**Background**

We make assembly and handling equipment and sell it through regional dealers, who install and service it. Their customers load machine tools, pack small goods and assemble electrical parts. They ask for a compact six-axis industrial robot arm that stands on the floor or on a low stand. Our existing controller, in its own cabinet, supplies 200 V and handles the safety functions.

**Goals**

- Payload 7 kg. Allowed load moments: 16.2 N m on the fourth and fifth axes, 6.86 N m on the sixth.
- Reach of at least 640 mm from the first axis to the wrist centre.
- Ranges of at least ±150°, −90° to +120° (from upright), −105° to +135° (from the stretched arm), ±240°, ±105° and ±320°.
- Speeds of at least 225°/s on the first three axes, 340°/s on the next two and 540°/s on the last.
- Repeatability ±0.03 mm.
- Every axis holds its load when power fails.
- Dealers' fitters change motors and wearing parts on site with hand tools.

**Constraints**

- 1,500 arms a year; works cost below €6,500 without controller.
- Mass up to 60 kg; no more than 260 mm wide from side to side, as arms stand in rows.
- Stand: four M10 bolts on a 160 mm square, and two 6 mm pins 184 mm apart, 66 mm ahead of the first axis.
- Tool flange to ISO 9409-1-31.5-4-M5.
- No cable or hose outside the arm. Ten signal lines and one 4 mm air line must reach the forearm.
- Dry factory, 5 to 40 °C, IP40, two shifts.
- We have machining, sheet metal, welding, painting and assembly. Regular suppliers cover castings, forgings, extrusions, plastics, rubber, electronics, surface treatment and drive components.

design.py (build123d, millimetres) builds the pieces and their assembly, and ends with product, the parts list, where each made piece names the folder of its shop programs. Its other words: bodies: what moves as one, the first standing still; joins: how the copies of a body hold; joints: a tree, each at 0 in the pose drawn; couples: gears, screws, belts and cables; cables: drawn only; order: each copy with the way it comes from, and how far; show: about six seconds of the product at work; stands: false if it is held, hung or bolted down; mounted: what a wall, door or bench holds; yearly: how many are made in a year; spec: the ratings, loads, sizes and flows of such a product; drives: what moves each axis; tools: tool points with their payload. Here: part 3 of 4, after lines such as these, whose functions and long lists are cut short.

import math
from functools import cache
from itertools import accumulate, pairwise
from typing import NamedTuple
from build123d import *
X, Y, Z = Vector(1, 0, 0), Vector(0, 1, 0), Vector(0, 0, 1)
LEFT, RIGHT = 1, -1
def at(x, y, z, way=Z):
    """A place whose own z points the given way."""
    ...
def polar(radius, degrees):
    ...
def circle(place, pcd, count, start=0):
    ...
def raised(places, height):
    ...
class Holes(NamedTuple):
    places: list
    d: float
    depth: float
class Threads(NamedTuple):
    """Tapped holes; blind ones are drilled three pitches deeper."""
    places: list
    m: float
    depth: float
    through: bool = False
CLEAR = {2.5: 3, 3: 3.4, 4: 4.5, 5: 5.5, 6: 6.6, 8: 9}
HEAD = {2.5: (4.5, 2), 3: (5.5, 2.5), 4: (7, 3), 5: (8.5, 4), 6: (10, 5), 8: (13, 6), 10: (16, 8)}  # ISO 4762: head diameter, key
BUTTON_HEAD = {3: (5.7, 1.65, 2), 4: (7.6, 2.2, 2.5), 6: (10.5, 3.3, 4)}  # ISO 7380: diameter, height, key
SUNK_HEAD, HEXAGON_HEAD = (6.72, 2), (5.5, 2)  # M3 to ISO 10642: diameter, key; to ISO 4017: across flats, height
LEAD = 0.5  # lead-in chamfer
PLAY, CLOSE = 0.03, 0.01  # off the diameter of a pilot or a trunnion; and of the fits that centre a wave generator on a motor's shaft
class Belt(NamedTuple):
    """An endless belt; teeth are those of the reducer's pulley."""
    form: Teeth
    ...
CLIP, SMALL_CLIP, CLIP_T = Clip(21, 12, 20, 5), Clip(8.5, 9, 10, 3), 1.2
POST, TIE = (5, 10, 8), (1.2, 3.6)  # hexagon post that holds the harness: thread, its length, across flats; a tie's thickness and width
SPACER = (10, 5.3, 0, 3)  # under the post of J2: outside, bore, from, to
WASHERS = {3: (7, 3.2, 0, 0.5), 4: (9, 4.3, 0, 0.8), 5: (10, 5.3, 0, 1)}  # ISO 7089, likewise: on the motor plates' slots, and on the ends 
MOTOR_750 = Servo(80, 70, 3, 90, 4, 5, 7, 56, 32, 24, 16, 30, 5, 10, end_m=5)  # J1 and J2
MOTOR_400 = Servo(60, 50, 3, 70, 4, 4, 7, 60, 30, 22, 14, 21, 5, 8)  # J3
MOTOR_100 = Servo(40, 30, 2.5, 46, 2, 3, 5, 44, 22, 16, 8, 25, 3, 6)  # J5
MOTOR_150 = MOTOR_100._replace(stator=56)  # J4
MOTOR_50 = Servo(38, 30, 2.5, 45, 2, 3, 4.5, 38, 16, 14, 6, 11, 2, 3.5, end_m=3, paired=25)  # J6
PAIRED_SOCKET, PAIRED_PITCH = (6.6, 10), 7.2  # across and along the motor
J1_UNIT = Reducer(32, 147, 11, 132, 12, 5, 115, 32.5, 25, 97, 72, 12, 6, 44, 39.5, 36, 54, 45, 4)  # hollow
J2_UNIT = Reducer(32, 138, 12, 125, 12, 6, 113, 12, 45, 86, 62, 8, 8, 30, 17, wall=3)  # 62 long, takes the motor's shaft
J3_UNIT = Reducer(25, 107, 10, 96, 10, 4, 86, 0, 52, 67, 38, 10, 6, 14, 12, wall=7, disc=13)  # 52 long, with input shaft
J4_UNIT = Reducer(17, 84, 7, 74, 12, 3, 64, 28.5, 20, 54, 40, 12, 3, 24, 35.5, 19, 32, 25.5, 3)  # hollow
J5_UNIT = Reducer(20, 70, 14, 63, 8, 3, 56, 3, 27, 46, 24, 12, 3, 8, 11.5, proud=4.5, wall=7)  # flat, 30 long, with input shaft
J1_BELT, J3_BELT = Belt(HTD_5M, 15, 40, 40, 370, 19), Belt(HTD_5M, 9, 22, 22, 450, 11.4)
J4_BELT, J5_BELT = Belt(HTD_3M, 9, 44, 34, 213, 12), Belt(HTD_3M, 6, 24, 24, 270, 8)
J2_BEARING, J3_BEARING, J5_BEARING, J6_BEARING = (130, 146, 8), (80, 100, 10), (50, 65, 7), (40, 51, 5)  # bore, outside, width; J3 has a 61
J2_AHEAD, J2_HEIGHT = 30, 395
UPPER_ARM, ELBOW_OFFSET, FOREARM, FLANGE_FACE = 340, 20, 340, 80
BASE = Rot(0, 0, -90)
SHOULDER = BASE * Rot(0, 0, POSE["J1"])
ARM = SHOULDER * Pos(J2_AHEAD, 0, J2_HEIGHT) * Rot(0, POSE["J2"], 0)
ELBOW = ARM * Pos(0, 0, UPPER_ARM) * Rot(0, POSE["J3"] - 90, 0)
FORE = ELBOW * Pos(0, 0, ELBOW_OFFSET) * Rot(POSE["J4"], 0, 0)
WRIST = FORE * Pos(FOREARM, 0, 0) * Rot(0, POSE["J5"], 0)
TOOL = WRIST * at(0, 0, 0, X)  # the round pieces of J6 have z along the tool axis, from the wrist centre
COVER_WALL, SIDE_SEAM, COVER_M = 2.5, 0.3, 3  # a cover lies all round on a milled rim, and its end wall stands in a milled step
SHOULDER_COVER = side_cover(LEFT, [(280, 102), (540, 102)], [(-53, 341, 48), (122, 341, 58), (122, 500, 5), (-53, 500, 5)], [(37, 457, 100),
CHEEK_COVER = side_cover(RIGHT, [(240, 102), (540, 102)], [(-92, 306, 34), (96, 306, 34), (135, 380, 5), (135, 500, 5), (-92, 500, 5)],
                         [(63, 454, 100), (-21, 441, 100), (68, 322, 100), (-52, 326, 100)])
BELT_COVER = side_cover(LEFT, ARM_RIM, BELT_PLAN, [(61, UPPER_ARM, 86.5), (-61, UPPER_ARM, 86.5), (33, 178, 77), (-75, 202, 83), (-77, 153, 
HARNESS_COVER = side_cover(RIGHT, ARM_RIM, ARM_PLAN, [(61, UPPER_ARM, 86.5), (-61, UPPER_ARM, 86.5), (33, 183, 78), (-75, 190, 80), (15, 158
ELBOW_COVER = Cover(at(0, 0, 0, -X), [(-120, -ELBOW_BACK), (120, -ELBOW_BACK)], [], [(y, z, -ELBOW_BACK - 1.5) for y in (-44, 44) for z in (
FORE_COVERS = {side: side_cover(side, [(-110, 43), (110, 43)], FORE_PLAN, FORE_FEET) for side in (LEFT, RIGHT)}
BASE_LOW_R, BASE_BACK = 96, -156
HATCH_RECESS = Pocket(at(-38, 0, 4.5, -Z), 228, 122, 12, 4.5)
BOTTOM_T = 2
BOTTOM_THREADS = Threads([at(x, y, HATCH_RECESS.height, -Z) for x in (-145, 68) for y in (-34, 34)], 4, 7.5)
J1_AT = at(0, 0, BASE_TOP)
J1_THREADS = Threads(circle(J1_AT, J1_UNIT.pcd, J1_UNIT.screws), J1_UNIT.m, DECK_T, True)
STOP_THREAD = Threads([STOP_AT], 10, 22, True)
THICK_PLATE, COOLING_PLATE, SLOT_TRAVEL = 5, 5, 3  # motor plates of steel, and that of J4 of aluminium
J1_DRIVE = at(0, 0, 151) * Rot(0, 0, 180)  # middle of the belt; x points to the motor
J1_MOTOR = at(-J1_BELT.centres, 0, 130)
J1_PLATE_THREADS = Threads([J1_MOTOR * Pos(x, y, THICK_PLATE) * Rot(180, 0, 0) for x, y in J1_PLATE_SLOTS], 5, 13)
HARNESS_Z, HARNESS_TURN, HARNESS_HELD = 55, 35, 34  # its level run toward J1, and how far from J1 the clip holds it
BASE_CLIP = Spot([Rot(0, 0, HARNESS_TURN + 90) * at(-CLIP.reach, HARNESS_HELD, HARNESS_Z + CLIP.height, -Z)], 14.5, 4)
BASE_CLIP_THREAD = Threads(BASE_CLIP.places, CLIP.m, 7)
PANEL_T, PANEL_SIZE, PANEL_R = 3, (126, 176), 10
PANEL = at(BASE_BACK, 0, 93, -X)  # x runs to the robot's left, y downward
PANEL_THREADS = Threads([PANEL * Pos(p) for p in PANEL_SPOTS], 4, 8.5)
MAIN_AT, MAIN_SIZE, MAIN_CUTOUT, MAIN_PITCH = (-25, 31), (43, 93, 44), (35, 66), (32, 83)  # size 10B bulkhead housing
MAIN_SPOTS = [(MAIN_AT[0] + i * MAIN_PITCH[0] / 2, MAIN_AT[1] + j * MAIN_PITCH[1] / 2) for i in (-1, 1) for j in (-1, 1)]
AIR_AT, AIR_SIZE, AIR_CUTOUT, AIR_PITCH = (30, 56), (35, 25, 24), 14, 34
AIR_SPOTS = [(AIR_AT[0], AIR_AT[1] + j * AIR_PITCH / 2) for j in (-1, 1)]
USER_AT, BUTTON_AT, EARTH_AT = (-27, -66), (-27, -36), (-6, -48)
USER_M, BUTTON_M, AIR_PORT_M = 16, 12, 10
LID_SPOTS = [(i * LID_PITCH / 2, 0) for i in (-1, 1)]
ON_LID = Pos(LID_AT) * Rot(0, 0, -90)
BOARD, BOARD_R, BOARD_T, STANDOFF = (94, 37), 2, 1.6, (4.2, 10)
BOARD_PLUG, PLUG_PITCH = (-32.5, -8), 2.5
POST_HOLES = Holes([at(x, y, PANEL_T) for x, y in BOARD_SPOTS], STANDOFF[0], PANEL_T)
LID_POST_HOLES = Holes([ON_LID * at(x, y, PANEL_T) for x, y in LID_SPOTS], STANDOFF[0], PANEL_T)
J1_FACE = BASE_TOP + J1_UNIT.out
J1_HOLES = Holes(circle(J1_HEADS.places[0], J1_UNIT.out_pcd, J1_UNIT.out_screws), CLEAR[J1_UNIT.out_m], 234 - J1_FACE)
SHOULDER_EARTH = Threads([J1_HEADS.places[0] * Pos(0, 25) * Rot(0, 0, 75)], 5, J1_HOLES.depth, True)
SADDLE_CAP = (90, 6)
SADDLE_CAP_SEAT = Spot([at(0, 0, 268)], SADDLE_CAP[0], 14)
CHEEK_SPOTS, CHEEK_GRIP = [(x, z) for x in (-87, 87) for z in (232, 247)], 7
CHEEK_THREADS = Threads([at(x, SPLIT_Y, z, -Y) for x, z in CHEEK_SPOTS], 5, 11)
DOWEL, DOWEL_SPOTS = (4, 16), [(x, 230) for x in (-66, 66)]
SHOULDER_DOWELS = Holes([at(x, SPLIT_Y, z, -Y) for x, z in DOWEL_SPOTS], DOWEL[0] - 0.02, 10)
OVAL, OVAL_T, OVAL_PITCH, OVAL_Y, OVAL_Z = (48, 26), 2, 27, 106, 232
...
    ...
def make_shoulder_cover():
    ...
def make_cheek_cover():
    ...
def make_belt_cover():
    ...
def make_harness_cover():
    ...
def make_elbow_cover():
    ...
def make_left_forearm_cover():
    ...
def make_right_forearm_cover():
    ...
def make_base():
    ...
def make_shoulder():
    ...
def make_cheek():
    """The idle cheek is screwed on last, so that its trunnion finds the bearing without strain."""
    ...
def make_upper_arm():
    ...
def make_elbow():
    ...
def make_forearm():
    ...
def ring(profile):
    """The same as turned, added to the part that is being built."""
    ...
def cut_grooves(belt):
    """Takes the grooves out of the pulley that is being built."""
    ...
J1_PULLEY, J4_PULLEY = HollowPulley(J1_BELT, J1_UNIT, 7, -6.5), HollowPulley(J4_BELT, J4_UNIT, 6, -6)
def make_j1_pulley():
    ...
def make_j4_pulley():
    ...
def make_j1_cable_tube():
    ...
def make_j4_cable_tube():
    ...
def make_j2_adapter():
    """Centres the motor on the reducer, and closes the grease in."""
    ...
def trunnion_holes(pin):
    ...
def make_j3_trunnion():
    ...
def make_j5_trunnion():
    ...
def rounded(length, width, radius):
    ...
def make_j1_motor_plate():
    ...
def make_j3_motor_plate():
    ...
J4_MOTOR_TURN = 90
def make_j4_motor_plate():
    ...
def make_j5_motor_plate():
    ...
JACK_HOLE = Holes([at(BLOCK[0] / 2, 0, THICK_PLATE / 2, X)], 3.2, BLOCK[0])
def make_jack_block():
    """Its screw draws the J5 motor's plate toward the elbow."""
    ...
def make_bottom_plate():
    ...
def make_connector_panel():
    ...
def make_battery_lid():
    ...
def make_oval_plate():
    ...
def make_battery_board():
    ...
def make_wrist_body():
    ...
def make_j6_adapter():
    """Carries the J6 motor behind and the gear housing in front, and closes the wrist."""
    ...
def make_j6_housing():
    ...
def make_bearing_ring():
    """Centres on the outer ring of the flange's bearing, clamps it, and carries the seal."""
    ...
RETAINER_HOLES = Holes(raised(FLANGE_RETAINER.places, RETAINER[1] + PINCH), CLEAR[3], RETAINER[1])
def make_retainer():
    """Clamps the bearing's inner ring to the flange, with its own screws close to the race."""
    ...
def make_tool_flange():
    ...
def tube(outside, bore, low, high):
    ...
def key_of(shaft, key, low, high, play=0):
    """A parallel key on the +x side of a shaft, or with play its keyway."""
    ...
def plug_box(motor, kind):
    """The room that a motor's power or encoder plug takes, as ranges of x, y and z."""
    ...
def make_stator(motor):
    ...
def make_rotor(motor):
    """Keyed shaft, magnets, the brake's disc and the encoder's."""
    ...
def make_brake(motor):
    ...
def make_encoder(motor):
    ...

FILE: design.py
def race(unit, play):
    """The crossed roller bearing's vee on a reducer's output, from the front backward."""
    r, z = unit.out_d / 2 + play, (unit.out - unit.proud + unit.floor) / 2
    return [(r, z + 2), (r + 2, z), (r, z - 2)]


@cache
def make_reducer_housing(unit):
    """Circular spline, rear wall and the outer ring of the output bearing."""
    body, od, nose, room, cup = (unit.body - PLAY) / 2, unit.od / 2, unit.out - unit.proud, unit.out_d / 2 + 0.04, unit.cup_r + 0.1
    rear = J2_RING[0] / 2 if unit is J2_UNIT else unit.shaft / 2 + 0.03
    pilot, step = [(body, -unit.back), (body, 0)] if unit.back else [], unit.floor + (0.2 if cup > room else -0.5)
    with BuildPart() as part:
        ring([(rear, -unit.back), *pilot, (od, 0), (od, unit.flange), (body, unit.flange), (body, nose), (room, nose), *race(unit, 0.04),
              (room, step), (cup, step), (cup, unit.mouth), (rear, unit.mouth)])
        cut(Holes(circle(at(0, 0, unit.flange), unit.pcd, unit.screws), CLEAR[unit.m], unit.flange), *[J2_REAR] * (unit is J2_UNIT))
    return part.part


@cache
def make_reducer_output(unit):
    """Flexspline and the inner ring of the output bearing."""
    r, bore = unit.out_d / 2, unit.bore / 2
    with BuildPart() as part:
        ring([(bore, unit.out), (r - LEAD, unit.out), (r - PLAY / 2, unit.out - LEAD), *race(unit, -PLAY / 2), (r - PLAY / 2, unit.floor), (unit.cup_r, unit.floor),
              (unit.cup_r, unit.mouth + 0.5), (unit.cup_r - 0.6, unit.mouth + 0.5), (unit.cup_r - 0.6, unit.floor), (bore, unit.floor)])
        cut(unit.output)
    return part.part


@cache
def make_reducer_input(unit, key=0):
    """Wave generator on its own shaft: hollow with a flange, or keyed."""
    with BuildPart() as part:
        add([rod(Pos(), unit.shaft, -unit.shaft_end, unit.floor - 1), rod(Pos(), 2 * unit.cup_r - 1.4, unit.mouth + 0.5, unit.mouth + 0.5 + unit.wave_w)])
        if unit.bore:
            r = (unit.in_d - PLAY) / 2
            ring([(0, -unit.shaft_end), (r - 0.3, -unit.shaft_end), (r, 0.3 - unit.shaft_end), (r, -unit.back - 0.5), (0, -unit.back - 0.5)])
            add(rod(Pos(), unit.bore, -unit.shaft_end, unit.out), mode=Mode.SUBTRACT)
            cut(unit.input)
        else:
            add(key_of(unit.shaft, key, -unit.shaft_end, -unit.back - 1))
    return part.part


WAVE_END = 2  # the wall that the end screw draws onto the motor's shaft


def wave_generator(motor, d, low, high, hub_d, hub_z):
    """A wave generator that sits on the motor's own shaft; heights count from the motor's flange."""
    with BuildPart() as part:
        add([rod(Pos(), d, low, high), rod(Pos(), hub_d, hub_z, motor.shaft_l + WAVE_END)])
        add([rod(Pos(), motor.shaft + CLOSE, 0, motor.shaft_l), key_of(motor.shaft, motor.key, 0, motor.shaft_l, 0.02), rod(Pos(), CLEAR[motor.end_m], 0, 50)], mode=Mode.SUBTRACT)
    return part.part


def make_j2_wave_generator():
    flange = J2_ADAPTER[1] + J2_UNIT.back
    low = flange + J2_UNIT.mouth + 0.5
    return wave_generator(MOTOR_750, 2 * J2_UNIT.cup_r - 1.4, low, low + J2_UNIT.wave_w, J2_UNIT.shaft, flange - J2_UNIT.shaft_end)


def make_j6_wave_generator():
    return wave_generator(MOTOR_50, CUP_PD - 1, CUP_Z - CUP_W - WRIST_FRONT, CUP_Z - WRIST_FRONT, 14, 4)


def make_j6_circular_spline():
    with BuildPart() as part:
        add(tube(CUP_D - CLOSE, CUP_PD + 0.1, CUP_Z - CUP_W, CUP_Z))
        chamfer(part.edges().filter_by(GeomType.CIRCLE).group_by(SortBy.RADIUS)[-1], 0.3)
        cut(Holes(raised(HOUSING_CUP.places, CUP_W), CLEAR[3], CUP_W))
    return part.part


def make_j6_flexspline():
    r, boss, top = CUP_PD / 2, CUP_BOSS / 2, CUP_END
    with BuildPart() as part:
        ring([(CUP_BORE / 2, top), (r, top), (r, CUP_Z - CUP_W), (r - 0.4, CUP_Z - CUP_W), (r - 0.4, top - 0.4), (boss, top - 0.4),
              (boss, top - CUP_BOSS_T), (CUP_BORE / 2, top - CUP_BOSS_T)])
        cut(Holes(circle(at(0, 0, top), CUP_BOSS_PCD, 6), CLEAR[3], CUP_BOSS_T))
    return part.part


def bearing_race(size, play):
    """Where the two rings meet: the rolling elements are drawn as a vee on the inner one."""
    bore, outside, width = size
    r, vee = bore / 2 + (outside - bore) / 5 + play, width / 4
    return [(r, 0), (r, width / 2 - vee), (r + vee, width / 2), (r, width / 2 + vee), (r, width)]


def make_inner_ring(size):
    r, width = size[0] / 2, size[2]
    return turned([(r + 0.3, width), (r, width - 0.3), (r, 0.3), (r + 0.3, 0), *bearing_race(size, 0)])


def make_outer_ring(size):
    r, width = size[1] / 2, size[2]
    return turned([(r - 0.3, width), (r, width - 0.3), (r, 0.3), (r - 0.3, 0), *bearing_race(size, 0.04)])


def set_screw_place(motor, length):
    return at(motor.shaft / 2 + motor.key * 0.4 + length, 0, 0, X)


def set_screw_thread(belt, motor):
    mouth = belt.tip_r + 0.5
    return Threads([at(mouth, 0, 0, X)], 3, mouth - motor.shaft / 2, True)


@cache
def make_pulley(belt, motor, flanged=True):
    """Bored and keyed for the motor's shaft, with a set screw over the key. A reducer's pulley has no flanges, so that the belt slides onto it."""
    half, inside = belt.pulley_w / 2, belt.width / 2 + 0.3
    with BuildPart() as part:
        Cylinder(belt.tip_r, belt.pulley_w)
        cut_grooves(belt)
        if flanged:
            add([rod(Pos(), round(2 * belt.tip_r + 4), low, high) for low, high in ((-half, -inside), (inside, half))])
        add([rod(Pos(), motor.shaft + 0.02, -half, half), key_of(motor.shaft, motor.key, -half, half, 0.02)], mode=Mode.SUBTRACT)
        cut(set_screw_thread(belt, motor))
    return part.part


def wrapped(r, far_r, centres):
    """The outline of a band round a circle on the origin and one along +x: it starts where it meets the first, and runs counterclockwise."""
    turn = math.degrees(math.acos((r - far_r) / centres))
    with BuildLine(mode=Mode.PRIVATE):
        near, far = CenterArc((0, 0), r, turn, 360 - 2 * turn), CenterArc((centres, 0), far_r, -turn, 2 * turn)
        lower, upper = Line(near @ 1, far @ 0), Line(far @ 1, near @ 0)
    return [curve.edge() for curve in (near, lower, far, upper)]


def make_belt(belt):
    form = belt.form
    outside, pitch_line, land = (wrapped(belt.pitch_r + out, belt.driver.pitch_r + out, belt.centres) for out in (form.back, 0, 0.02 - form.land))
    sunk = form.land + form.height - form.tooth / 2 - 0.02  # the middle of a round tooth, from the pitch line
    ends = [0, *accumulate(edge.length for edge in pitch_line)]
    first = (ends[1] - math.pi * belt.pitch_r + form.pitch) / 2
    teeth = []
    for way in ((first + k * form.pitch) % ends[-1] for k in range(belt.length // form.pitch)):
        edge, t = next((edge, (way - start) / edge.length) for edge, start, end in zip(pitch_line, ends, ends[1:]) if way <= end)
        teeth.append(edge @ t + Z.cross(edge % t) * sunk)
    with BuildPart() as part:
        with BuildSketch():
            make_face(outside)
            make_face(land, mode=Mode.SUBTRACT)
            with Locations(teeth):
                Circle(form.tooth / 2)
        extrude(amount=belt.width / 2, both=True)
    return part.part


def hexagon(flats, low, high):
    with BuildPart() as part:
        with BuildSketch(Plane.XY.offset(low)):
            RegularPolygon(flats / 2, 6, major_radius=False)
        extrude(amount=high - low)
    return part.part


@cache
def make_screw(kind, m, length):
    r, tip = m / 2, [(0, -length), (m * 0.39, -length), (m / 2, m * 0.11 - length)]
    if kind == "ISO4026":
        return turned([*tip, (r, 0), (0, 0)]) - hexagon(m / 2, -m / 2, 0)
    if kind == "ISO4017":
        return turned([*tip, (r, 0), (0, 0)]) + hexagon(HEXAGON_HEAD[0], 0, HEXAGON_HEAD[1])
    if kind == "ISO10642":
        d, key = SUNK_HEAD
        return turned([*tip, (r, r - d / 2), (d / 2, 0), (0, 0)]) - hexagon(key, -0.4 * m, 0)
    if kind == "ISO7380":
        d, height, key = BUTTON_HEAD[m]
        head = [(d / 2, 0), (d / 2, 0.18 * height), (d * 0.4, height * 0.65), (d * 0.23, height)]
    else:
        (d, key), height = HEAD[m], m
        head = [(d / 2, 0), (d / 2, 0.9 * m), (d / 2 - 0.1 * m, m)]
    return turned([*tip, (r, 0), *head, (0, height)]) - hexagon(key, 0.45 * height, height)


NUT = {4: (7, 3.2), 5: (8, 4.7), BUTTON_M: (14, 2), USER_M: (19, 3)}  # across flats, height


@cache
def make_nut(m):
    return hexagon(NUT[m][0], 0, NUT[m][1]) - rod(Pos(), m, 0, NUT[m][1])


def make_dowel(size):
    r, length = size[0] / 2, size[1]
    return turned([(0, 0), (r - 0.4, 0), (r, 0.4), (r, length - 0.4), (r - 0.4, length), (0, length)])


def make_standoff():
    return tube(STANDOFF[0], 3, 0, STANDOFF[1])


def make_o_ring(size):
    return Solid.make_torus((size[0] + size[1]) / 2, size[1] / 2)


def make_flange_seal():
    """Its lip points to the grease."""
    lip, r, width = FLANGE_SEAL[0] / 2, FLANGE_SEAL[1] / 2 + 0.04, FLANGE_SEAL[2]
    return turned([(r - 0.3, 0), (r, 0.5), (r, width), (lip + 0.6, width), (lip + 0.6, width / 2), (lip - 0.04, 1), (lip + 0.6, 0.4), (lip + 1.4, 0.4),
                   (lip + 1.4, width - 1), (r - 1, width - 1), (r - 1, 0)])


def make_end_cap(size):
    r, height = size[0] / 2 + 0.35, size[1]  # its rubber rim is oversize
    return turned([(0, height), (r - LEAD, height), (r, height - LEAD), (r, 0), (r - 2.5, 0), (r - 2.5, height - 1.5), (0, height - 1.5)])


def make_buffer():
    """Polyurethane, bonded to a steel disc with a stud."""
    (d, height), (m, length) = BUFFER, BUFFER_STUD
    return turned([(0, -length), (m / 2 - LEAD, -length), (m / 2, LEAD - length), (m / 2, 0), (d / 2, 0), (d / 2, height - LEAD), (d / 2 - LEAD, height), (0, height)])


@cache
def make_p_clip(clip):
    """Its screw stands on the origin; the loop lies along +x, round a harness that runs along y."""
    with BuildPart() as part:
        with BuildSketch(Plane.XZ):
            with Locations((clip.reach, clip.height)):
                Circle(clip.height)
            with Locations((-clip.band / 2, 0)):
                Rectangle(clip.reach + clip.band / 2, 2 * CLIP_T, align=Align.MIN)
            with Locations((clip.reach, clip.height)):
                Circle(clip.d / 2, mode=Mode.SUBTRACT)
        extrude(amount=clip.band / 2, both=True)
        add(rod(Pos(), CLEAR[clip.m], 0, 2 * CLIP_T), mode=Mode.SUBTRACT)
    return part.part


def make_post(length):
    m, thread, flats = POST
    with BuildPart() as part:
        add([hexagon(flats, 0, length), make_screw("ISO4026", m, thread), rod(Pos(), m - 1, -m, 0)])
        add(rod(Pos(), m, length - thread, length), mode=Mode.SUBTRACT)
    return part.part


def make_cable_tie(bundle, centres):
    """Drawn tight round a post on the origin and a bundle along +x."""
    (thick, wide), r = TIE, POST[2] / math.sqrt(3)
    with BuildPart() as part:
        with BuildSketch():
            make_face(wrapped(r + thick, bundle / 2 + thick, centres))
            make_face(wrapped(r, bundle / 2, centres), mode=Mode.SUBTRACT)
        extrude(amount=wide / 2, both=True)
        add(block((-r - thick / 2, -r - 4.5), (-2.5, 2.5), (-wide / 2 - 1, wide / 2 + 1)))
    return part.part


def make_spacer():
    return tube(*SPACER)


@cache
def make_washer(m):
    return tube(*WASHERS[m])


def make_cable_bar():
    """Its screws draw it down on two cables that run side by side along x."""
    with BuildPart() as part:
        with BuildSketch():
            SlotOverall(CABLE_BAR[1], CABLE_BAR[0], rotation=90)
            with GridLocations(1, CABLE_BAR_PITCH, 1, 2):
                Circle(CLEAR[3] / 2, mode=Mode.SUBTRACT)
        extrude(amount=CABLE_BAR[2])
        with BuildSketch(Plane.YZ):
            RectangleRounded(CABLE_BAR_ARCH[0], 2 * CABLE_BAR_ARCH[1], 1.5)
        extrude(amount=CABLE_BAR[0], both=True, mode=Mode.SUBTRACT)
    return part.part


def junction_insert(play):
    """The plug's insert, or with play its room in the socket; a cut corner keys it."""
    x, y = (size / 2 - 1.5 + play for size in JUNCTION[:2])
    with BuildPart() as insert:
        extrude(outline([(-x, -y), (x, -y), (x, y - 3), (x - 3, y), (-x, y)]), JUNCTION_PILOT + play, dir=-Z)
    return insert.part


def make_elbow_socket():
    """Its hood takes the upper arm's harness in from the side, through a clamp."""
    width, height, length = JUNCTION
    with BuildPart() as part:
        extrude(rounded(width, height, 2), length, dir=-Z)
        with BuildSketch():
            SlotCenterPoint((JUNCTION_EAR[0] / 2, JUNCTION_EAR[1] / 2), JUNCTION_EAR, JUNCTION_EAR_D)
            with Locations(JUNCTION_EAR):
                Circle(CLEAR[JUNCTION_THREAD.m] / 2, mode=Mode.SUBTRACT)
        extrude(amount=-JUNCTION_EAR_T)
        add(junction_insert(0.1), mode=Mode.SUBTRACT)
    return part.part


def make_elbow_plug():
    """Two latches hold it in the socket; its hood clamps the forearm's harness."""
    width, height, length = JUNCTION
    with BuildPart() as part:
        extrude(rounded(width, height, 2), length, dir=Z)
        add(junction_insert(0))
        for side in (1, -1):
            add(block((-3, 3), (side * height / 2, side * (height / 2 + 1.2)), (-JUNCTION_PILOT, 2)))
    return part.part


SOCKET_FLANGE, SOCKET_THREAD, BUTTON_DEPTH, EARTH_LUG, LOCK_WASHER = 4, 11, 18, (10, 0.8, 17), (10, 5.3, 0, 0.6)


def make_main_connector():
    """Bulkhead housing with its modules and locking lever."""
    width, length, height = MAIN_SIZE
    with BuildPart() as part:
        with BuildSketch():
            RectangleRounded(width, length, 4)
            with GridLocations(*MAIN_PITCH, 2, 2):
                Circle(CLEAR[4] / 2, mode=Mode.SUBTRACT)
        extrude(amount=SOCKET_FLANGE)
        extrude(rounded(width, length - 20, 5), height - 16, dir=Z)
        extrude(rounded(MAIN_CUTOUT[0] - 1, MAIN_CUTOUT[1] - 1, 3).moved(Pos(0, 0, -PANEL_T)), height + PANEL_T, dir=Z)
        with BuildSketch(Plane.XY.offset(height)):  # 20 power contacts in a double module, 36 signal contacts in a single one
            with Locations((0, 8)), GridLocations(7, 5.5, 4, 5):
                Rectangle(3.6, 3.6)
            with Locations((0, -15)), GridLocations(3, 3, 9, 4):
                Rectangle(1.8, 1.8)
        extrude(amount=-6, mode=Mode.SUBTRACT)
        with BuildSketch(Plane.XZ):  # the lever
            Polygon((-21, 10), (-26, 10), (-31, 30), (-31, 50), (-27, 50), (-26, 30), (-21, 22), align=None)
        extrude(amount=length / 2, both=True)
        with BuildSketch(*(Plane.XZ.offset(side * length / 2) for side in (LEFT, RIGHT))):  # its two arms
            Polygon((-26, 10), (4, 12), (4, 54), (-4, 54), (-6, 26), (-27, 50), (-31, 50), (-31, 30), align=None)
        extrude(amount=1.2, both=True)
        add(rod(at(0, 0, 17, Y), 6, -length / 2, length / 2))
    return part.part


def make_air_block():
    width, length, height = AIR_SIZE
    with BuildPart() as part:
        with BuildSketch():
            RectangleRounded(width, AIR_PITCH + 8, 3)
            with Locations([(x - AIR_AT[0], y - AIR_AT[1]) for x, y in AIR_SPOTS]):
                Circle(CLEAR[4] / 2, mode=Mode.SUBTRACT)
        extrude(amount=SOCKET_FLANGE)
        extrude(rounded(width, length, 3), height - 6, dir=Z)
        add([rod(Pos(), 12, 0, height), rod(Pos(), AIR_CUTOUT - 2, -SOCKET_THREAD, 0)])
        add([rod(Pos(), 6, 4, height), rod(Pos(), 2.5, -SOCKET_THREAD, height)], mode=Mode.SUBTRACT)
    return part.part


@cache
def make_user_socket():
    with BuildPart() as part:
        add([rod(Pos(), USER_M, -SOCKET_THREAD, 0), hexagon(18, 0, 3), rod(Pos(), USER_M, 3, 11)])
    return part.part


@cache
def make_socket_cap():
    with BuildPart() as part:
        ring([(USER_M / 2, 3), (10, 3), (10, 12), (9, 13), (0, 13), (0, 11), (USER_M / 2, 11)])
        add([rod(p, 1.6, 4.5, 13) for p in circle(Pos(), 20.6, 18)], mode=Mode.SUBTRACT)
    return part.part


def make_air_port():
    with BuildPart() as part:
        add([rod(Pos(), AIR_PORT_M, -SOCKET_THREAD, 0), hexagon(12, 0, 3)])
        add([rod(Pos(), 4, -4, 3), rod(Pos(), 2.5, -SOCKET_THREAD, 0)], mode=Mode.SUBTRACT)
    return part.part


def make_brake_button():
    return turned([(0, -BUTTON_DEPTH), (5, -BUTTON_DEPTH), (5, -12), (BUTTON_M / 2, -12), (BUTTON_M / 2, 0), (7, 0), (7, 1), (6.5, 1.5), (4.5, 1.5), (4.5, 1.8), (0, 1.8)])


def make_lock_washer():
    return tube(*LOCK_WASHER)


def make_earth_lug():
    d, t, length = EARTH_LUG
    with BuildPart() as part:
        add([rod(Pos(), d, 0, t), block((-2, 2), (-length, 0), (0, t)), block((-2, 2), (-length, 8 - length), (0, 4))])
        add(rod(Pos(), CLEAR[5], 0, t), mode=Mode.SUBTRACT)
    return part.part


# ================================================================ where the pieces stand
FLIP = Rot(180, 0, 0)
LINKS = {"base": BASE, "shoulder": SHOULDER, "upper arm": ARM, "elbow": ELBOW, "forearm": FORE, "wrist": WRIST, "flange": TOOL}


class Stage(NamedTuple):
    """A belt stage, in the product's frame: its reducer, the belt's middle at the reducer, and the motor's flange."""
    reducer: Location
    drive: Location
    motor: Location
    belt: Belt

    @property
    def motor_pulley(self):
        return self.drive * Pos(self.belt.centres, 0)

    @property
    def rotor(self):
        """The rotor stands with its key in the pulley's keyway."""
        return self.motor_pulley * Pos(0, 0, (self.drive.inverse() * self.motor).position.Z)


J1 = Stage(BASE * J1_AT, BASE * J1_DRIVE, BASE * J1_MOTOR, J1_BELT)
J3 = Stage(ARM * J3_AT, ARM * J3_DRIVE, ARM * J3_MOTOR, J3_BELT)
J4 = Stage(ELBOW * J4_AT, ELBOW * J4_DRIVE, ELBOW * J4_MOTOR * Rot(0, 0, J4_MOTOR_TURN), J4_BELT)
J5 = Stage(FORE * J5_AT, FORE * J5_DRIVE, FORE * J5_MOTOR, J5_BELT)
J2_REDUCER, J2_SERVO = ARM * J2_AT, ARM * J2_MOTOR
J6_SERVO = TOOL * Pos(0, 0, WRIST_FRONT) * Rot(0, 0, 180)
OUTPUTS = {"J1": SHOULDER * J1_AT, "J2": SHOULDER * Pos(J2_AHEAD, 0, J2_HEIGHT) * J2_AT, "J3": ELBOW * at(0, J3_FACE + J3_UNIT.out, 0, -Y),
           "J4": FORE * at(J4_SEAT_X, 0, 0, X), "J5": WRIST * at(0, J5_SEAT_Y + J5_UNIT.flange, 0, -Y)}
J2_IDLER, J3_IDLER, J5_IDLER = ARM * J2_BEARING_LIP.place, ARM * J3_BEARING_LIP.place, FORE * J5_BEARING_LIP.place
J6_ROLLERS = TOOL * Pos(0, 0, J6_BEARING_Z)
J3_PIN, J5_PIN = ELBOW * J3_TRUNNION_SEAT.place * Rot(0, 0, 30), WRIST * J5_TRUNNION_SEAT.place * Rot(0, 0, J5_TRUNNION_TURN)
FRONT, BEHIND = BASE * PANEL * Pos(0, 0, PANEL_T), BASE * PANEL  # the panel's two faces
BOTTOM = BASE * Pos(HATCH_RECESS.place.position) * Pos(0, 0, -BOTTOM_T)
LID_PLACE = FRONT * ON_LID
POSTS, LID_POSTS = [LID_PLACE * place * FLIP for place in POST_HOLES.places], [BEHIND * place * FLIP for place in LID_POST_HOLES.places]
BATTERIES = LID_PLACE * Pos(0, 0, PANEL_T - STANDOFF[1]) * FLIP

USER_SOCKETS = [FRONT * Pos(USER_AT), FORE * USER_SPOT.places[0]]
J2_POST_SEAT = J2_SERVO * J2_POST_THREAD.places[0]
J2_POST_AT, FORE_POST_AT = J2_POST_SEAT * Pos(0, 0, SPACER[3]), FORE * FORE_POST.places[0]
J2_POST_END, FORE_POST_END = J2_POST_AT * Pos(0, 0, J2_POST_L), FORE_POST_AT * Pos(0, 0, FORE_POST_L)
CLIPS = [SHOULDER * CHEEK_CLIP.places[0], ARM * ARM_CLIP.places[0] * Rot(0, 0, 180), BASE * BASE_CLIP.places[0], ELBOW * ELBOW_CLIP.places[0] * Rot(0, 0, 90)]
SMALL_BUNDLE = 13  # across the harness behind J4
J2_TIE_REACH, FORE_TIE_REACH = ((bundle + POST[2]) / 2 + 1 for bundle in (CLIP.d, SMALL_BUNDLE))
TIES_BACK = (3, 13)  # from the end of a post
J2_TIES = [J2_POST_END * Pos(0, 0, -back) * Rot(0, 0, J2_TIE_TURN) for back in TIES_BACK]
FORE_TIES = [FORE_POST_END * Pos(0, 0, -back) * Rot(0, 0, 180) for back in TIES_BACK]
PANEL_NUTS = [BEHIND * Pos(p) * FLIP for p in MAIN_SPOTS + AIR_SPOTS]
EARTH = BEHIND * Pos(EARTH_AT) * FLIP
LUGS = [EARTH, SHOULDER * SHOULDER_EARTH.places[0], ARM * ARM_EARTH.places[0], ELBOW * ELBOW_EARTH.places[0] * Rot(0, 0, -90), FORE * FORE_EARTH.places[0] * Rot(0, 0, -90)]
LUG_GRIP = EARTH_LUG[1] + LOCK_WASHER[3]


class Screws(NamedTuple):
    """A set of like screws: the body that carries them, and where their heads bear."""
    body: str
    frame: Location
    places: list
    m: float
    length: float
    kind: str = "ISO4762"

    @property
    def seats(self):
        return [self.frame * place for place in self.places]


def into(body, threads, grip, length, kind="ISO4762", frame=None):
    """Screws that go through grip into these threads."""
    return Screws(body, frame or LINKS[body], raised(threads.places, grip), threads.m, length, kind)


def through_slots(body, threads, plate_t, length, kind="ISO4762"):
    """Screws that clamp a motor's plate, each on a washer."""
    return into(body, threads, plate_t + WASHERS[threads.m][3], length, kind)


def motor_screws(body, place, motor, length):
    return Screws(body, place * Pos(0, 0, -motor.flange), [p * FLIP for p in motor.holes], motor.m, length)


def set_screw(body, place, motor):
    return Screws(body, place, [set_screw_place(motor, 4)], 3, 4, "ISO4026")


# Cap screws are class 12.9, zinc-flake coated or blackened; in the castings, which are hardened to T6, they are tightened as class 8.8.
# Medium thread locker holds the screws and seals the holes that reach into grease;
# those of the plastic covers have a dry locking patch instead, and the earth screws a toothed washer
SCREWS = {
    "J1 flange screw": into("base", J1_THREADS, J1_UNIT.flange, 20),
    "J1 pulley screw": Screws("J1 input", J1.drive, J1_PULLEY.holes.places, J1_UNIT.in_m, 20),
    "J1 motor screw": motor_screws("base", J1.motor, MOTOR_750, 12),
    "J1 set screw": set_screw("J1 rotor", J1.motor_pulley, MOTOR_750),
    "J1 plate screw": through_slots("base", J1_PLATE_THREADS, THICK_PLATE, 16),
    "J1 stop screw": into("base", STOP_THREAD, 0, 20),
    "J1 output screw": Screws("shoulder", SHOULDER, J1_HOLES.places, J1_UNIT.out_m, 20),
    "Shoulder earth screw": into("shoulder", SHOULDER_EARTH, LUG_GRIP, 8),
    "Lifting plug screw": Screws("shoulder", SHOULDER, [threads.places[0] for threads in EYE_THREADS.values()], 8, 8, "ISO4026"),
    "Panel screw": into("base", PANEL_THREADS, PANEL_T, 10, "ISO7380"),
    "Connector screw": Screws("base", FRONT, [Pos(x, y, SOCKET_FLANGE) for x, y in MAIN_SPOTS + AIR_SPOTS], 4, 12),
    "Earth screw": Screws("base", FRONT, [Pos(EARTH_AT)], 5, 12),
    "Board screw": Screws("base", Pos(), raised(POSTS, STANDOFF[1] + BOARD_T), 3, 8),
    "Battery lid screw": Screws("base", LID_PLACE, [Pos(x, y, PANEL_T) for x, y in LID_SPOTS], 3, 8, "ISO7380"),
    "Base clip screw": into("base", BASE_CLIP_THREAD, 2 * CLIP_T, 8),
    "Bottom screw": into("base", BOTTOM_THREADS, BOTTOM_T, 8, "ISO7380"),
    "J2 motor screw": motor_screws("upper arm", J2_SERVO, MOTOR_750, 14),
    "J2 end screw": into("J2 rotor", MOTOR_750.end, WAVE_END, 12, frame=J2_SERVO),
    "J2 adapter screw": Screws("upper arm", J2_SERVO, J2_ADAPTER_HOLES.places, J2_REAR.m, 16),
    "J2 post screw": Screws("upper arm", J2_POST_END, [Pos(0, 0, WASHERS[POST[0]][3])], POST[0], 8),
    "J2 flange screw": into("upper arm", J2_THREADS, J2_UNIT.flange, 25),
    "J2 output screw": Screws("shoulder", SHOULDER, J2_HOLES.places, J2_UNIT.out_m, 25),
    "Cheek screw": into("shoulder", CHEEK_THREADS, CHEEK_GRIP, 16),
    "Cheek clip screw": into("shoulder", CHEEK_CLIP_THREAD, 2 * CLIP_T, 8),
    "Cheek blanking screw": into("shoulder", CHEEK_BLANK, 0, 5),
    "Left oval screw": into("shoulder", OVAL_THREADS[LEFT], OVAL_T, 8, "ISO7380"),
    "Right oval screw": into("shoulder", OVAL_THREADS[RIGHT], OVAL_T, 8, "ISO7380"),
    "Shoulder cover screw": into("shoulder", SHOULDER_COVER.threads, COVER_WALL, 8),
    "Cheek cover screw": into("shoulder", CHEEK_COVER.threads, COVER_WALL, 8),
    "J3 flange screw": into("upper arm", J3_THREADS, J3_UNIT.flange, 16),
    "J3 output screw": Screws("elbow", ELBOW, [p * Pos(0, 0, -J3_HOLES.depth) * FLIP for p in J3_HOLES.places], J3_UNIT.out_m, 16),
    "J3 trunnion screw": Screws("elbow", J3_PIN, trunnion_holes(J3_TRUNNION).places, J3_TRUNNION.m, 20),
    "J3 motor screw": motor_screws("upper arm", J3.motor, MOTOR_400, 12),
    "J3 set screw": set_screw("J3 rotor", J3.motor_pulley, MOTOR_400),
    "J3 input set screw": set_screw("J3 input", J3.drive, MOTOR_400),
    "J3 plate screw": through_slots("upper arm", J3_PLATE_THREADS, THICK_PLATE, 12, "ISO7380"),  # low heads, as the belt runs over two of them
    "Arm clip screw": into("upper arm", ARM_CLIP_THREAD, 2 * CLIP_T, 8),
    "Arm earth screw": into("upper arm", ARM_EARTH_THREAD, LUG_GRIP, 8),
    "Arm blanking screw": into("upper arm", ARM_BLANK, 0, 5),
    "Belt cover screw": into("upper arm", BELT_COVER.threads, COVER_WALL, 8),
    "Harness cover screw": into("upper arm", HARNESS_COVER.threads, COVER_WALL, 8),
    "J4 flange screw": into("elbow", J4_THREADS, J4_UNIT.flange, 12),
    "J4 pulley screw": Screws("J4 input", J4.drive, J4_PULLEY.holes.places, J4_UNIT.in_m, 16),
    "J4 motor screw": motor_screws("elbow", J4.motor, MOTOR_150, 10),
    "J4 set screw": set_screw("J4 rotor", J4.motor_pulley, MOTOR_150),
    "J4 plate screw": through_slots("elbow", J4_PLATE_THREADS, COOLING_PLATE, 12),
    "J4 output screw": Screws("forearm", FORE, [p * Pos(0, 0, -J4_HOLES.depth) * FLIP for p in J4_HOLES.places], J4_UNIT.out_m, 12),
    "Elbow clip screw": into("elbow", ELBOW_CLIP_THREAD, 2 * CLIP_T, 8),
    "Elbow earth screw": into("elbow", ELBOW_EARTH_THREAD, LUG_GRIP, 8),
    "Elbow socket screw": into("elbow", JUNCTION_THREAD, JUNCTION_EAR_T, 10),
    "Elbow blanking screw": into("elbow", ELBOW_BLANK, 0, 8, "ISO7380"),
    "Elbow cover screw": into("elbow", ELBOW_COVER.threads, COVER_WALL, 8),
    "J5 flange screw": into("forearm", J5_THREADS, J5_UNIT.flange, 20),
    "J5 output screw": Screws("wrist", WRIST, [p * Pos(0, 0, -J5_HOLES.depth) * FLIP for p in J5_HOLES.places], J5_UNIT.out_m, 8, "ISO7380"),
    "J5 trunnion screw": Screws("wrist", J5_PIN, trunnion_holes(J5_TRUNNION).places, J5_TRUNNION.m, 16),
    "J5 motor screw": motor_screws("forearm", J5.motor, MOTOR_100, 10),
    "J5 set screw": set_screw("J5 rotor", J5.motor_pulley, MOTOR_100),
    "J5 input set screw": set_screw("J5 input", J5.drive, MOTOR_100),
    "J5 plate screw": through_slots("forearm", J5_PLATE_THREADS, THICK_PLATE, 10),
    "Jack screw": Screws("forearm", FORE * BLOCK_AT, JACK_HOLE.places, 3, 16, "ISO4017"),  # an open spanner reaches its head from the side
    "Jack block screw": into("forearm", BLOCK_THREADS, BLOCK[2], 14),
    "Wrist clip screw": into("forearm", FORE_CLIP_THREAD, 2 * CLIP_T, 8),
    "Post screw": Screws("forearm", FORE_POST_END, [Pos(0, 0, WASHERS[POST[0]][3])], POST[0], 8),
    "J6 cable clamp screw": into("wrist", CABLE_BAR_THREADS, CABLE_BAR[2], 10, "ISO7380", J5_PIN),
    "Forearm earth screw": into("forearm", FORE_EARTH_THREAD, LUG_GRIP, 8),
    "Left forearm cover screw": into("forearm", FORE_COVERS[LEFT].threads, COVER_WALL, 8),
    "Right forearm cover screw": into("forearm", FORE_COVERS[RIGHT].threads, COVER_WALL, 8),
    "J6 motor screw": motor_screws("wrist", J6_SERVO, MOTOR_50, 8),
    "J6 end screw": into("J6 rotor", MOTOR_50.end, WAVE_END, 8, frame=J6_SERVO),
    "J6 spline screw": into("wrist", HOUSING_CUP, CUP_W, 12, frame=TOOL),
    "J6 cup screw": into("flange", FLANGE_CUP, CUP_BOSS_T, 12),
    "Retainer screw": Screws("flange", TOOL, raised(RETAINER_HOLES.places, -RETAINER_SUNK), 3, 8, "ISO10642"),
    "Grease plug screw": into("flange", FLANGE_PLUG, -0.5, 6, "ISO4026"),
    "Long ring screw": Screws("wrist", TOOL, raised(HOUSING_HOLES.places, RING_FACE - HOUSING_FACE), 2.5, 40),
    "Short ring screw": into("wrist", HOUSING_RING, RING_FACE - HOUSING_FACE, 10, frame=TOOL),
    "J6 adapter screw": into("wrist", ADAPTER_THREADS, ADAPTER_T, 20),
}


def fitted(name):
    screws = SCREWS[name]
    return [seat * make_screw(screws.kind, screws.m, screws.length) for seat in screws.seats]


def washers_under(name):
    screws = SCREWS[name]
    return [seat * make_washer(screws.m) for seat in raised(screws.seats, -WASHERS[screws.m][3])]


# ================================================================ harness
BEND, LAY = 3.2, 4.4  # bend radius in diameters; distance between neighbours in the bundle


def corners(body, *points, frame=None):
    """Corners of a cable's way, given in a link's own frame. Where body is None the cable hangs free."""
    return [(body, ((frame or LINKS[body]) * Pos(point)).position) for point in points]


def plug(body, place, motor, kind, side, lead=20):
    """The last two corners of a motor's cable: it runs square onto that side of its plug."""
    box = plug_box(motor, kind)
    face = Vector([(low + high) / 2 + way * (high - low) / 2 for (low, high), way in zip(box, side)])
    return corners(body, face + side * lead, face, frame=place)


def pin(y, z, lead=18):
    """The first two corners of a cable that starts on the main connector's insert."""
    return corners("base", (BASE_BACK, y, z), (BASE_BACK + lead, y, z))


def coil():
    """Two and a half slack turns round J4 in the forearm's neck, eight corners a turn. They wind and unwind by a quarter of their length, and end beside the post."""
    r, post = J4_COIL / math.cos(math.radians(22.5)), FORE_POST.places[0].position
    turns = [(186 - 1.8 * k, *polar(r, 45 * k - 22.5)) for k in reversed(range(18))]
    end = post.X - FORE_TIE_REACH
    return corners("forearm", (137, 0, 0), (152, 3, J4_COIL + 2), *turns, (end, 18, post.Z), (end, -29, post.Z))


# Two bundles, held on both sides of every joint and loose between. The first runs from the main connector past the J1 motor to a clip, up through J1 to a clip on the idle cheek,
# in a free bow over the J2 encoder to two ties on the post in the trunnion, over the motor and up to a clip in the idle leg, in a loop round J3 and through its trunnion to a clip and the elbow's socket.
# The second runs from the elbow's plug through the tube of J4 and a coil to two ties in the forearm. Where cables have left a bundle, a rubber sleeve makes it up to the clip's size
CHEEK_WAY_Y, J3_LOOP_Y = (seat.places[0].position.Y - CLIP.height for seat in (CHEEK_CLIP, ARM_CLIP))
J2_WAY_X, J2_WAY_Z, _ = Vector(J2_POST_X, 0) + Vector(polar(J2_TIE_REACH, J2_TIE_TURN))
TRUNK = (pin(MAIN_AT[0], 62) + corners("base", (-108, -44, HARNESS_Z), *((*polar(-r, HARNESS_TURN), HARNESS_Z) for r in (77, HARNESS_HELD, 0)))
         + corners("shoulder", (0, 0, 252), (0, -65, 252), (0, -91.5, 275), (0, CHEEK_WAY_Y, 305), (0, CHEEK_WAY_Y, 342), (-4, J2_BOW_Y, 372))
         + corners(None, (-6, J2_BOW_Y, 437), frame=SHOULDER) + corners("upper arm", *((J2_WAY_X, y, J2_WAY_Z) for y in (J2_BOW_Y, -39)))
         + corners("upper arm", (43, -32, 42), (-10, -24, 72), (-48, -30, 100), (-J3_LOOP, -78, 172), (-J3_LOOP, J3_LOOP_Y, 222))
         + corners("upper arm", *((x, J3_LOOP_Y, UPPER_ARM + z) for x, z in ((-J3_LOOP, 18), (-18, J3_LOOP), (18, J3_LOOP), (J3_LOOP, 28), (J3_LOOP, -5), (-1, 0))))
         + corners("elbow", (0, -48, 10), (0, -25.5, 10)) + corners("elbow", *((-JUNCTION[0] / 2 - lead, *JUNCTION_ENTRY[::-1]) for lead in (5.5, 0)), frame=ELBOW * JUNCTION_AT))
UNDER_J1, IN_CROTCH, PAST_J3 = 5, 17, 28  # corners at which cables join or leave
FORE_TRUNK = corners("elbow", (0, 0, JUNCTION[2]), (0, 0, JUNCTION[2] + 10), frame=ELBOW * JUNCTION_AT) + coil()


def strand(slot, first=0, last=None, trunk=TRUNK):
    """A cable's corners along a bundle. Slots 0 to 5 lie round slot 6, 7 to 12 outside them, and 13 to 18, for thin leads, between those."""
    reach, turn = (LAY, 60 * slot) if slot < 6 else (0, 0) if slot == 6 else (LAY * math.sqrt(3), 60 * slot + 30) if slot < 13 else (2 * LAY, 60 * slot)
    ways = [(b - a).normalized() for (_, a), (_, b) in pairwise(trunk)]
    aside, out = Z.rotate(Axis((0, 0, 0), ways[0]), turn) * reach, []
    for (body, point), before, after in zip(trunk, [ways[0], *ways], [*ways, ways[-1]]):
        mitred = aside - before * (aside.dot(after) / (1 + before.dot(after)))
        aside = mitred - after * mitred.dot(after)
        out.append((body, point + mitred))
    return out[first:last]


def fore_strand(slot):
    return strand(slot, trunk=FORE_TRUNK)


def cable(d, way, finish="black rubber"):
    """Rounds every corner of a way, and gives the ends of the bends with their directions."""
    ways = [(b - a).normalized() for (_, a), (_, b) in pairwise(way)]
    through = [(*way[0], ways[0])]
    for (body, point), before, after in zip(way[1:-1], ways, ways[1:]):
        back = BEND * d * math.tan(math.radians(before.get_angle(after)) / 2)
        through += [(body, point - before * back, before), (body, point + after * back, after)][back < 0.5:] if body else []
    through.append((*way[-1], ways[-1]))
    return {"d": d, "finish": finish, "through": [[body, xyz(point), xyz(heading)] for body, point, heading in through]}


def xyz(vector):
    return [round(value, 4) for value in vector]


def to_j6(aside):
    """Under the J5 motor to a clip in the idle leg, in a free bow to the clamp on the trunnion, and down its bore onto the motor's socket. aside: its place in the pair."""
    (y, z), clamped = J6_PAIR, -WRIST_W / 2 - J5_TRUNNION.length - J5_TRUNNION.head_t - 2
    bow = corners("forearm", (226, y, z + aside), (272 - aside, y, z + aside), (266 - aside, y, 36 + aside), (298 + aside, y, 36 + aside))
    x, socket = WRIST_FRONT - MOTOR_50.paired, -MOTOR_50.square / 2 - MOTOR_50.plug
    return bow + corners("wrist", (-36 + aside, clamped, aside), (x, clamped, aside), (x, socket, math.copysign(PAIRED_PITCH / 2, aside)))


def to_lug(body, place, lead=12):
    """The last two corners of an earth lead."""
    return corners(body, (0, -EARTH_LUG[2] - lead, 2), (0, -EARTH_LUG[2], 2), frame=place)


def battery_lead(pole):
    """From the plug on the battery board to the main connector, where it is spliced into the encoders' cables. It hangs in a loop, so that the lid can be drawn out."""
    x, y, aside = BOARD_PLUG[0], BOARD_PLUG[1] - pole * PLUG_PITCH, 2 * pole
    return (corners("base", (x, y, BOARD_T + 7), (x, y, 15 + aside), frame=BATTERIES)
            + corners("base", (aside - 137, 14, 66), (aside - 137, 14, 20), (aside - 137, -12 - aside, 20)) + pin(-12 - aside, 34, 19 + aside)[::-1])


POWER, SIGNAL, GREEN_YELLOW, USER, AIR = "#e07020 plastic", "#2f8f46 plastic", "#9bbf2a plastic", "grey plastic", "#2a62c9 plastic"
CABLES = [
    cable(5, pin(-33, 86, 10) + corners("base", (-112, -47, 84)) + plug("base", J1.motor, MOTOR_750, "power", -Y, 37), POWER),
    cable(3.5, pin(-33, 38, 12) + corners("base", (-108, -42, 32)) + plug("base", J1.motor, MOTOR_750, "encoder", -Y, 32), SIGNAL),
    cable(5, strand(8, 0, IN_CROTCH) + plug("upper arm", J2_SERVO, MOTOR_750, "power", Y, 50), POWER),
    cable(3.5, strand(11, 0, IN_CROTCH) + corners("upper arm", (-34, -38, 55)) + plug("upper arm", J2_SERVO, MOTOR_750, "encoder", Z, 26), SIGNAL),
    cable(5, strand(7, 0, IN_CROTCH) + plug("upper arm", J3.motor, MOTOR_400, "power", X), POWER),
    cable(3.5, strand(12, 0, IN_CROTCH) + plug("upper arm", J3.motor, MOTOR_400, "encoder", X), SIGNAL),
    cable(4, strand(10, 0, PAST_J3 - 1) + plug("elbow", J4.motor, MOTOR_150, "power", X, 13.5), POWER),
    cable(3.5, strand(9, 0, PAST_J3 - 1) + corners("elbow", (-6, -20, 6)) + plug("elbow", J4.motor, MOTOR_150, "encoder", X, 20), SIGNAL),
    cable(4, strand(0), POWER), cable(4, fore_strand(1) + plug("forearm", J5.motor, MOTOR_100, "power", -Z), POWER),
    cable(3.5, strand(1), SIGNAL), cable(3.5, fore_strand(2) + plug("forearm", J5.motor, MOTOR_100, "encoder", -Y), SIGNAL),
    cable(4, strand(2), POWER), cable(4, fore_strand(3) + to_j6(-2), POWER),
    cable(3.5, strand(3), SIGNAL), cable(3.5, fore_strand(4) + to_j6(2), SIGNAL),
    cable(4, corners("base", (-148, -27, 159), (-132, -27, 159), (-132, 2, 135), (-132, 2, 88), (-122, 42, 62), (-62, 44, 62)) + strand(6, UNDER_J1), USER),
    cable(4, fore_strand(6) + corners("forearm", (198, -29, 26), (215, 16, 26), (215, 16, 41)), USER),
    cable(4, corners("base", (-148, 30, 37), (-138, 30, 37), (-108, 44, 44), (-62, 44, 48)) + strand(4, UNDER_J1), AIR),
    cable(4, fore_strand(5) + corners("forearm", (205, -27, 26), (242, 16, 26), (242, 16, 40.5)), AIR),
    cable(3, corners("base", (-141, -27, 129), (-130, -27, 129), (-130, -25, 91), (BASE_BACK, -25, 91)), USER),
    cable(3, pin(-14, 86, 22) + corners("base", (-134, -12, 108), (-154, -6, 108)) + to_lug("base", EARTH)[1:], GREEN_YELLOW),
    cable(2.5, strand(15, 0, UNDER_J1 + 1) + corners("shoulder", (4, 0, 256), (24, 2, 256)) + corners("shoulder", (0, -25, 4), (0, -EARTH_LUG[2], 2), frame=LUGS[1]), GREEN_YELLOW),
    cable(2.5, strand(18, 0, IN_CROTCH + 2) + to_lug("upper arm", LUGS[2], 25), GREEN_YELLOW),
    cable(2.5, strand(17, 0, PAST_J3 - 1) + corners("elbow", (-5, -21, 17)) + to_lug("elbow", LUGS[3], 10), GREEN_YELLOW),
    cable(2.5, strand(5), GREEN_YELLOW), cable(2.5, fore_strand(0) + to_lug("forearm", LUGS[4]), GREEN_YELLOW),
    *(cable(1.4, battery_lead(k), finish) for k, finish in enumerate(("#c0281e plastic", "black plastic"))),
]


if __name__ == "__main__":
    oval_plate, dowel, standoff, lug, washer = make_oval_plate(), make_dowel(DOWEL), make_standoff(), make_earth_lug(), make_lock_washer()
    assembly = Compound(children=[
        BASE * make_base(),  # Base-1
        BOTTOM * make_bottom_plate(),  # Bottom plate-1
        *[place * standoff for place in POSTS + LID_POSTS],  # Standoff
        LID_PLACE * make_battery_lid(),  # Battery lid-1
        BATTERIES * make_battery_board(),  # Battery board-1
        BEHIND * make_connector_panel(),  # Connector panel-1
        FRONT * Pos(MAIN_AT) * make_main_connector(),  # Main connector-1
        FRONT * Pos(AIR_AT) * make_air_block(),  # Air inlet-1
        *[place * make_nut(4) for place in PANEL_NUTS],  # Connector nut
        *[place * make_user_socket() for place in USER_SOCKETS],  # User socket
        *[place * make_socket_cap() for place in USER_SOCKETS],  # Socket cap
        BEHIND * Pos(USER_AT) * FLIP * make_nut(USER_M),  # Socket nut-1
        FRONT * Pos(BUTTON_AT) * make_brake_button(),  # Brake release button-1
        BEHIND * Pos(BUTTON_AT) * FLIP * make_nut(BUTTON_M),  # Button nut-1
        *[place * lug for place in LUGS],  # Earth lug
        *[place * washer for place in raised(LUGS, EARTH_LUG[1])],  # Toothed lock washer
        EARTH * Pos(0, 0, LUG_GRIP) * make_nut(5),  # Earth nut-1
        J1.reducer * make_reducer_housing(J1_UNIT),  # J1 reducer housing-1
        OUTPUTS["J1"] * make_reducer_output(J1_UNIT),  # J1 flexspline-1
        J1.reducer * make_reducer_input(J1_UNIT),  # J1 wave generator-1
        J1.drive * make_j1_pulley(),  # J1 pulley-1
        J1.drive * make_belt(J1_BELT),  # J1 belt-1
        J1.motor_pulley * make_pulley(J1_BELT.driver, MOTOR_750),  # J1 motor pulley-1
        J1.motor * make_j1_motor_plate(),  # J1 motor plate-1
        *[place * make_stator(MOTOR_750) for place in (J1.motor, J2_SERVO)],  # Stator 750 W
        *[place * make_rotor(MOTOR_750) for place in (J1.rotor, J2_SERVO)],  # Rotor 750 W
        *[place * make_brake(MOTOR_750) for place in (J1.motor, J2_SERVO)],  # Brake 750 W
        *[place * make_encoder(MOTOR_750) for place in (J1.motor, J2_SERVO)],  # Encoder 750 W
        SHOULDER * make_shoulder(),  # Shoulder-1
        SHOULDER * make_cheek(),  # Cheek-1
        *[SHOULDER * place * dowel for place in raised(SHOULDER_DOWELS.places, -DOWEL[1] / 2)],  # Dowel
        SHOULDER * Pos(0, 0, J1_FACE) * make_j1_cable_tube(),  # J1 cable tube-1
        SHOULDER * SADDLE_CAP_SEAT.places[0] * make_end_cap(SADDLE_CAP),  # Saddle cap-1
        SHOULDER * BUFFER_AT * make_buffer(),  # J2 buffer-1
        *[SHOULDER * pocket.place * oval_plate for pocket in OVAL_POCKETS.values()],  # Oval plate
        SHOULDER * make_shoulder_cover(),  # Shoulder cover-1
        SHOULDER * make_cheek_cover(),  # Cheek cover-1
        *[place * make_p_clip(CLIP) for place in CLIPS],  # Harness clip
        J2_REDUCER * make_reducer_housing(J2_UNIT),  # J2 reducer housing-1
        OUTPUTS["J2"] * make_reducer_output(J2_UNIT),  # J2 flexspline-1
        J2_SERVO * make_j2_wave_generator(),  # J2 wave generator-1
        J2_SERVO * make_j2_adapter(),  # J2 adapter-1

        J2_SERVO * Pos(0, 0, J2_ADAPTER[1] - J2_GROOVE[1] / 2) * make_o_ring(J2_RING),  # J2 O-ring-1
        J2_SERVO * Pos(0, 0, J2_GROOVE[1] / 2) * make_o_ring(J2_MOTOR_RING),  # J2 motor O-ring-1
        J2_POST_AT * make_post(J2_POST_L),  # J2 harness post-1
        J2_POST_SEAT * make_spacer(),  # Post spacer-1
        *[place * make_cable_tie(CLIP.d, J2_TIE_REACH) for place in J2_TIES],  # J2 cable tie
        J2_POST_END * make_washer(POST[0]),  # Post washer-2
        J2_IDLER * make_outer_ring(J2_BEARING),  # J2 bearing outer ring-1
        J2_IDLER * make_inner_ring(J2_BEARING),  # J2 bearing inner ring-1
        ARM * make_upper_arm(),  # Upper arm-1
        ARM * make_belt_cover(),  # Belt cover-1
        ARM * make_harness_cover(),  # Harness cover-1
        J3.reducer * make_reducer_housing(J3_UNIT),  # J3 reducer housing-1
        OUTPUTS["J3"] * make_reducer_output(J3_UNIT),  # J3 flexspline-1
        J3.reducer * make_reducer_input(J3_UNIT, MOTOR_400.key),  # J3 wave generator-1
        J3.drive * make_pulley(J3_BELT, MOTOR_400, flanged=False),  # J3 pulley-1
        J3.motor_pulley * make_pulley(J3_BELT.driver, MOTOR_400),  # J3 motor pulley-1
        J3.drive * make_belt(J3_BELT),  # J3 belt-1
        ARM * J3_PLATE_AT * make_j3_motor_plate(),  # J3 motor plate-1
        J3.motor * make_stator(MOTOR_400),  # Stator 400 W-1
        J3.rotor * make_rotor(MOTOR_400),  # Rotor 400 W-1
        J3.motor * make_brake(MOTOR_400),  # Brake 400 W-1
        J3.motor * make_encoder(MOTOR_400),  # Encoder 400 W-1
        J3_IDLER * make_outer_ring(J3_BEARING),  # J3 bearing outer ring-1
        J3_IDLER * make_inner_ring(J3_BEARING),  # J3 bearing inner ring-1
        J3_PIN * make_j3_trunnion(),  # J3 trunnion-1
        ELBOW * make_elbow(),  # Elbow-1
        ELBOW * make_elbow_cover(),  # Elbow cover-1
        ELBOW * JUNCTION_AT * make_elbow_socket(),  # Elbow socket-1
        ELBOW * JUNCTION_AT * make_elbow_plug(),  # Elbow plug-1
        J4.reducer * make_reducer_housing(J4_UNIT),  # J4 reducer housing-1
        OUTPUTS["J4"] * make_reducer_output(J4_UNIT),  # J4 flexspline-1
        J4.drive * Pos(0, 0, J4_PULLEY.seat + J4_UNIT.shaft_end) * make_reducer_input(J4_UNIT),  # J4 wave generator-1
        J4.drive * make_j4_pulley(),  # J4 pulley-1
        J4.drive * make_belt(J4_BELT),  # J4 belt-1
        J4.motor_pulley * make_pulley(J4_BELT.driver, MOTOR_150),  # J4 motor pulley-1
        ELBOW * J4_MOTOR * make_j4_motor_plate(),  # J4 motor plate-1
        J4.motor * make_stator(MOTOR_150),  # Stator 150 W-1
        J4.rotor * make_rotor(MOTOR_150),  # Rotor 150 W-1
        J4.motor * make_brake(MOTOR_150),  # Brake 150 W-1
        J4.motor * make_encoder(MOTOR_150),  # Encoder 150 W-1
        FORE * make_forearm(),  # Forearm-1
        FORE * at(J4_FACE, 0, 0, X) * make_j4_cable_tube(),  # J4 cable tube-1
        FORE_POST_AT * make_post(FORE_POST_L),  # Forearm harness post-1
        *[place * make_cable_tie(SMALL_BUNDLE, FORE_TIE_REACH) for place in FORE_TIES],  # Cable tie
        FORE_POST_END * make_washer(POST[0]),  # Post washer-1
        FORE * FORE_CLIP.places[0] * Rot(0, 0, 90) * make_p_clip(SMALL_CLIP),  # Wrist cable clip-1
        FORE * at(FORK_FLOOR - FORK_CAP[1], 0, 0, X) * make_end_cap(FORK_CAP),  # Fork cap-1
        FORE * AIR_SPOT.places[0] * make_air_port(),  # Air port-1
        FORE * make_left_forearm_cover(),  # Left forearm cover-1
        FORE * make_right_forearm_cover(),  # Right forearm cover-1
        J5.reducer * make_reducer_housing(J5_UNIT),  # J5 reducer housing-1
        OUTPUTS["J5"] * make_reducer_output(J5_UNIT),  # J5 flexspline-1
        J5.reducer * Rot(0, 0, 180) * make_reducer_input(J5_UNIT, MOTOR_100.key),  # J5 wave generator-1
        J5.drive * make_pulley(J5_BELT, MOTOR_100, flanged=False),  # J5 pulley-1
        J5.motor_pulley * make_pulley(J5_BELT.driver, MOTOR_100),  # J5 motor pulley-1
        J5.drive * make_belt(J5_BELT),  # J5 belt-1
        J5.motor * make_j5_motor_plate(),  # J5 motor plate-1
        J5.motor * make_stator(MOTOR_100),  # Stator 100 W-1
        J5.rotor * make_rotor(MOTOR_100),  # Rotor 100 W-1
        J5.motor * make_brake(MOTOR_100),  # Brake 100 W-1
        J5.motor * make_encoder(MOTOR_100),  # Encoder 100 W-1
        FORE * BLOCK_AT * make_jack_block(),  # Jack block-1
        J5_IDLER * make_outer_ring(J5_BEARING),  # J5 bearing outer ring-1
        J5_IDLER * make_inner_ring(J5_BEARING),  # J5 bearing inner ring-1
        J5_PIN * make_j5_trunnion(),  # J5 trunnion-1
        J5_PIN * CABLE_BAR_AT * make_cable_bar(),  # J6 cable clamp-1
        WRIST * make_wrist_body(),  # Wrist body-1
        *[WRIST * place * make_dowel(WRIST_DOWEL) for place in raised(WRIST_DOWELS.places, -WRIST_DOWEL[1] / 2)],  # Wrist dowel
        TOOL * make_j6_adapter(),  # J6 adapter-1
        J6_SERVO * Pos(0, 0, J6_GROOVE[1] / 2) * make_o_ring(J6_RING),  # J6 O-ring-1
        J6_SERVO * make_stator(MOTOR_50),  # Stator 50 W-1
        J6_SERVO * make_rotor(MOTOR_50),  # Rotor 50 W-1
        J6_SERVO * make_brake(MOTOR_50),  # Brake 50 W-1
        J6_SERVO * make_encoder(MOTOR_50),  # Encoder 50 W-1
        J6_SERVO * make_j6_wave_generator(),  # J6 wave generator-1
        TOOL * make_j6_circular_spline(),  # J6 circular spline-1
        TOOL * make_j6_flexspline(),  # J6 flexspline-1
        TOOL * make_j6_housing(),  # J6 housing-1
        J6_ROLLERS * make_outer_ring(J6_BEARING),  # J6 bearing outer ring-1
        J6_ROLLERS * make_inner_ring(J6_BEARING),  # J6 bearing inner ring-1
        TOOL * make_retainer(),  # Retainer-1
        TOOL * make_bearing_ring(),  # Bearing ring-1
        TOOL * Pos(0, 0, SEAL_Z) * make_flange_seal(),  # Flange seal-1
        TOOL * make_tool_flange(),  # Tool flange-1
        *fitted("J1 flange screw"),  # J1 flange screw
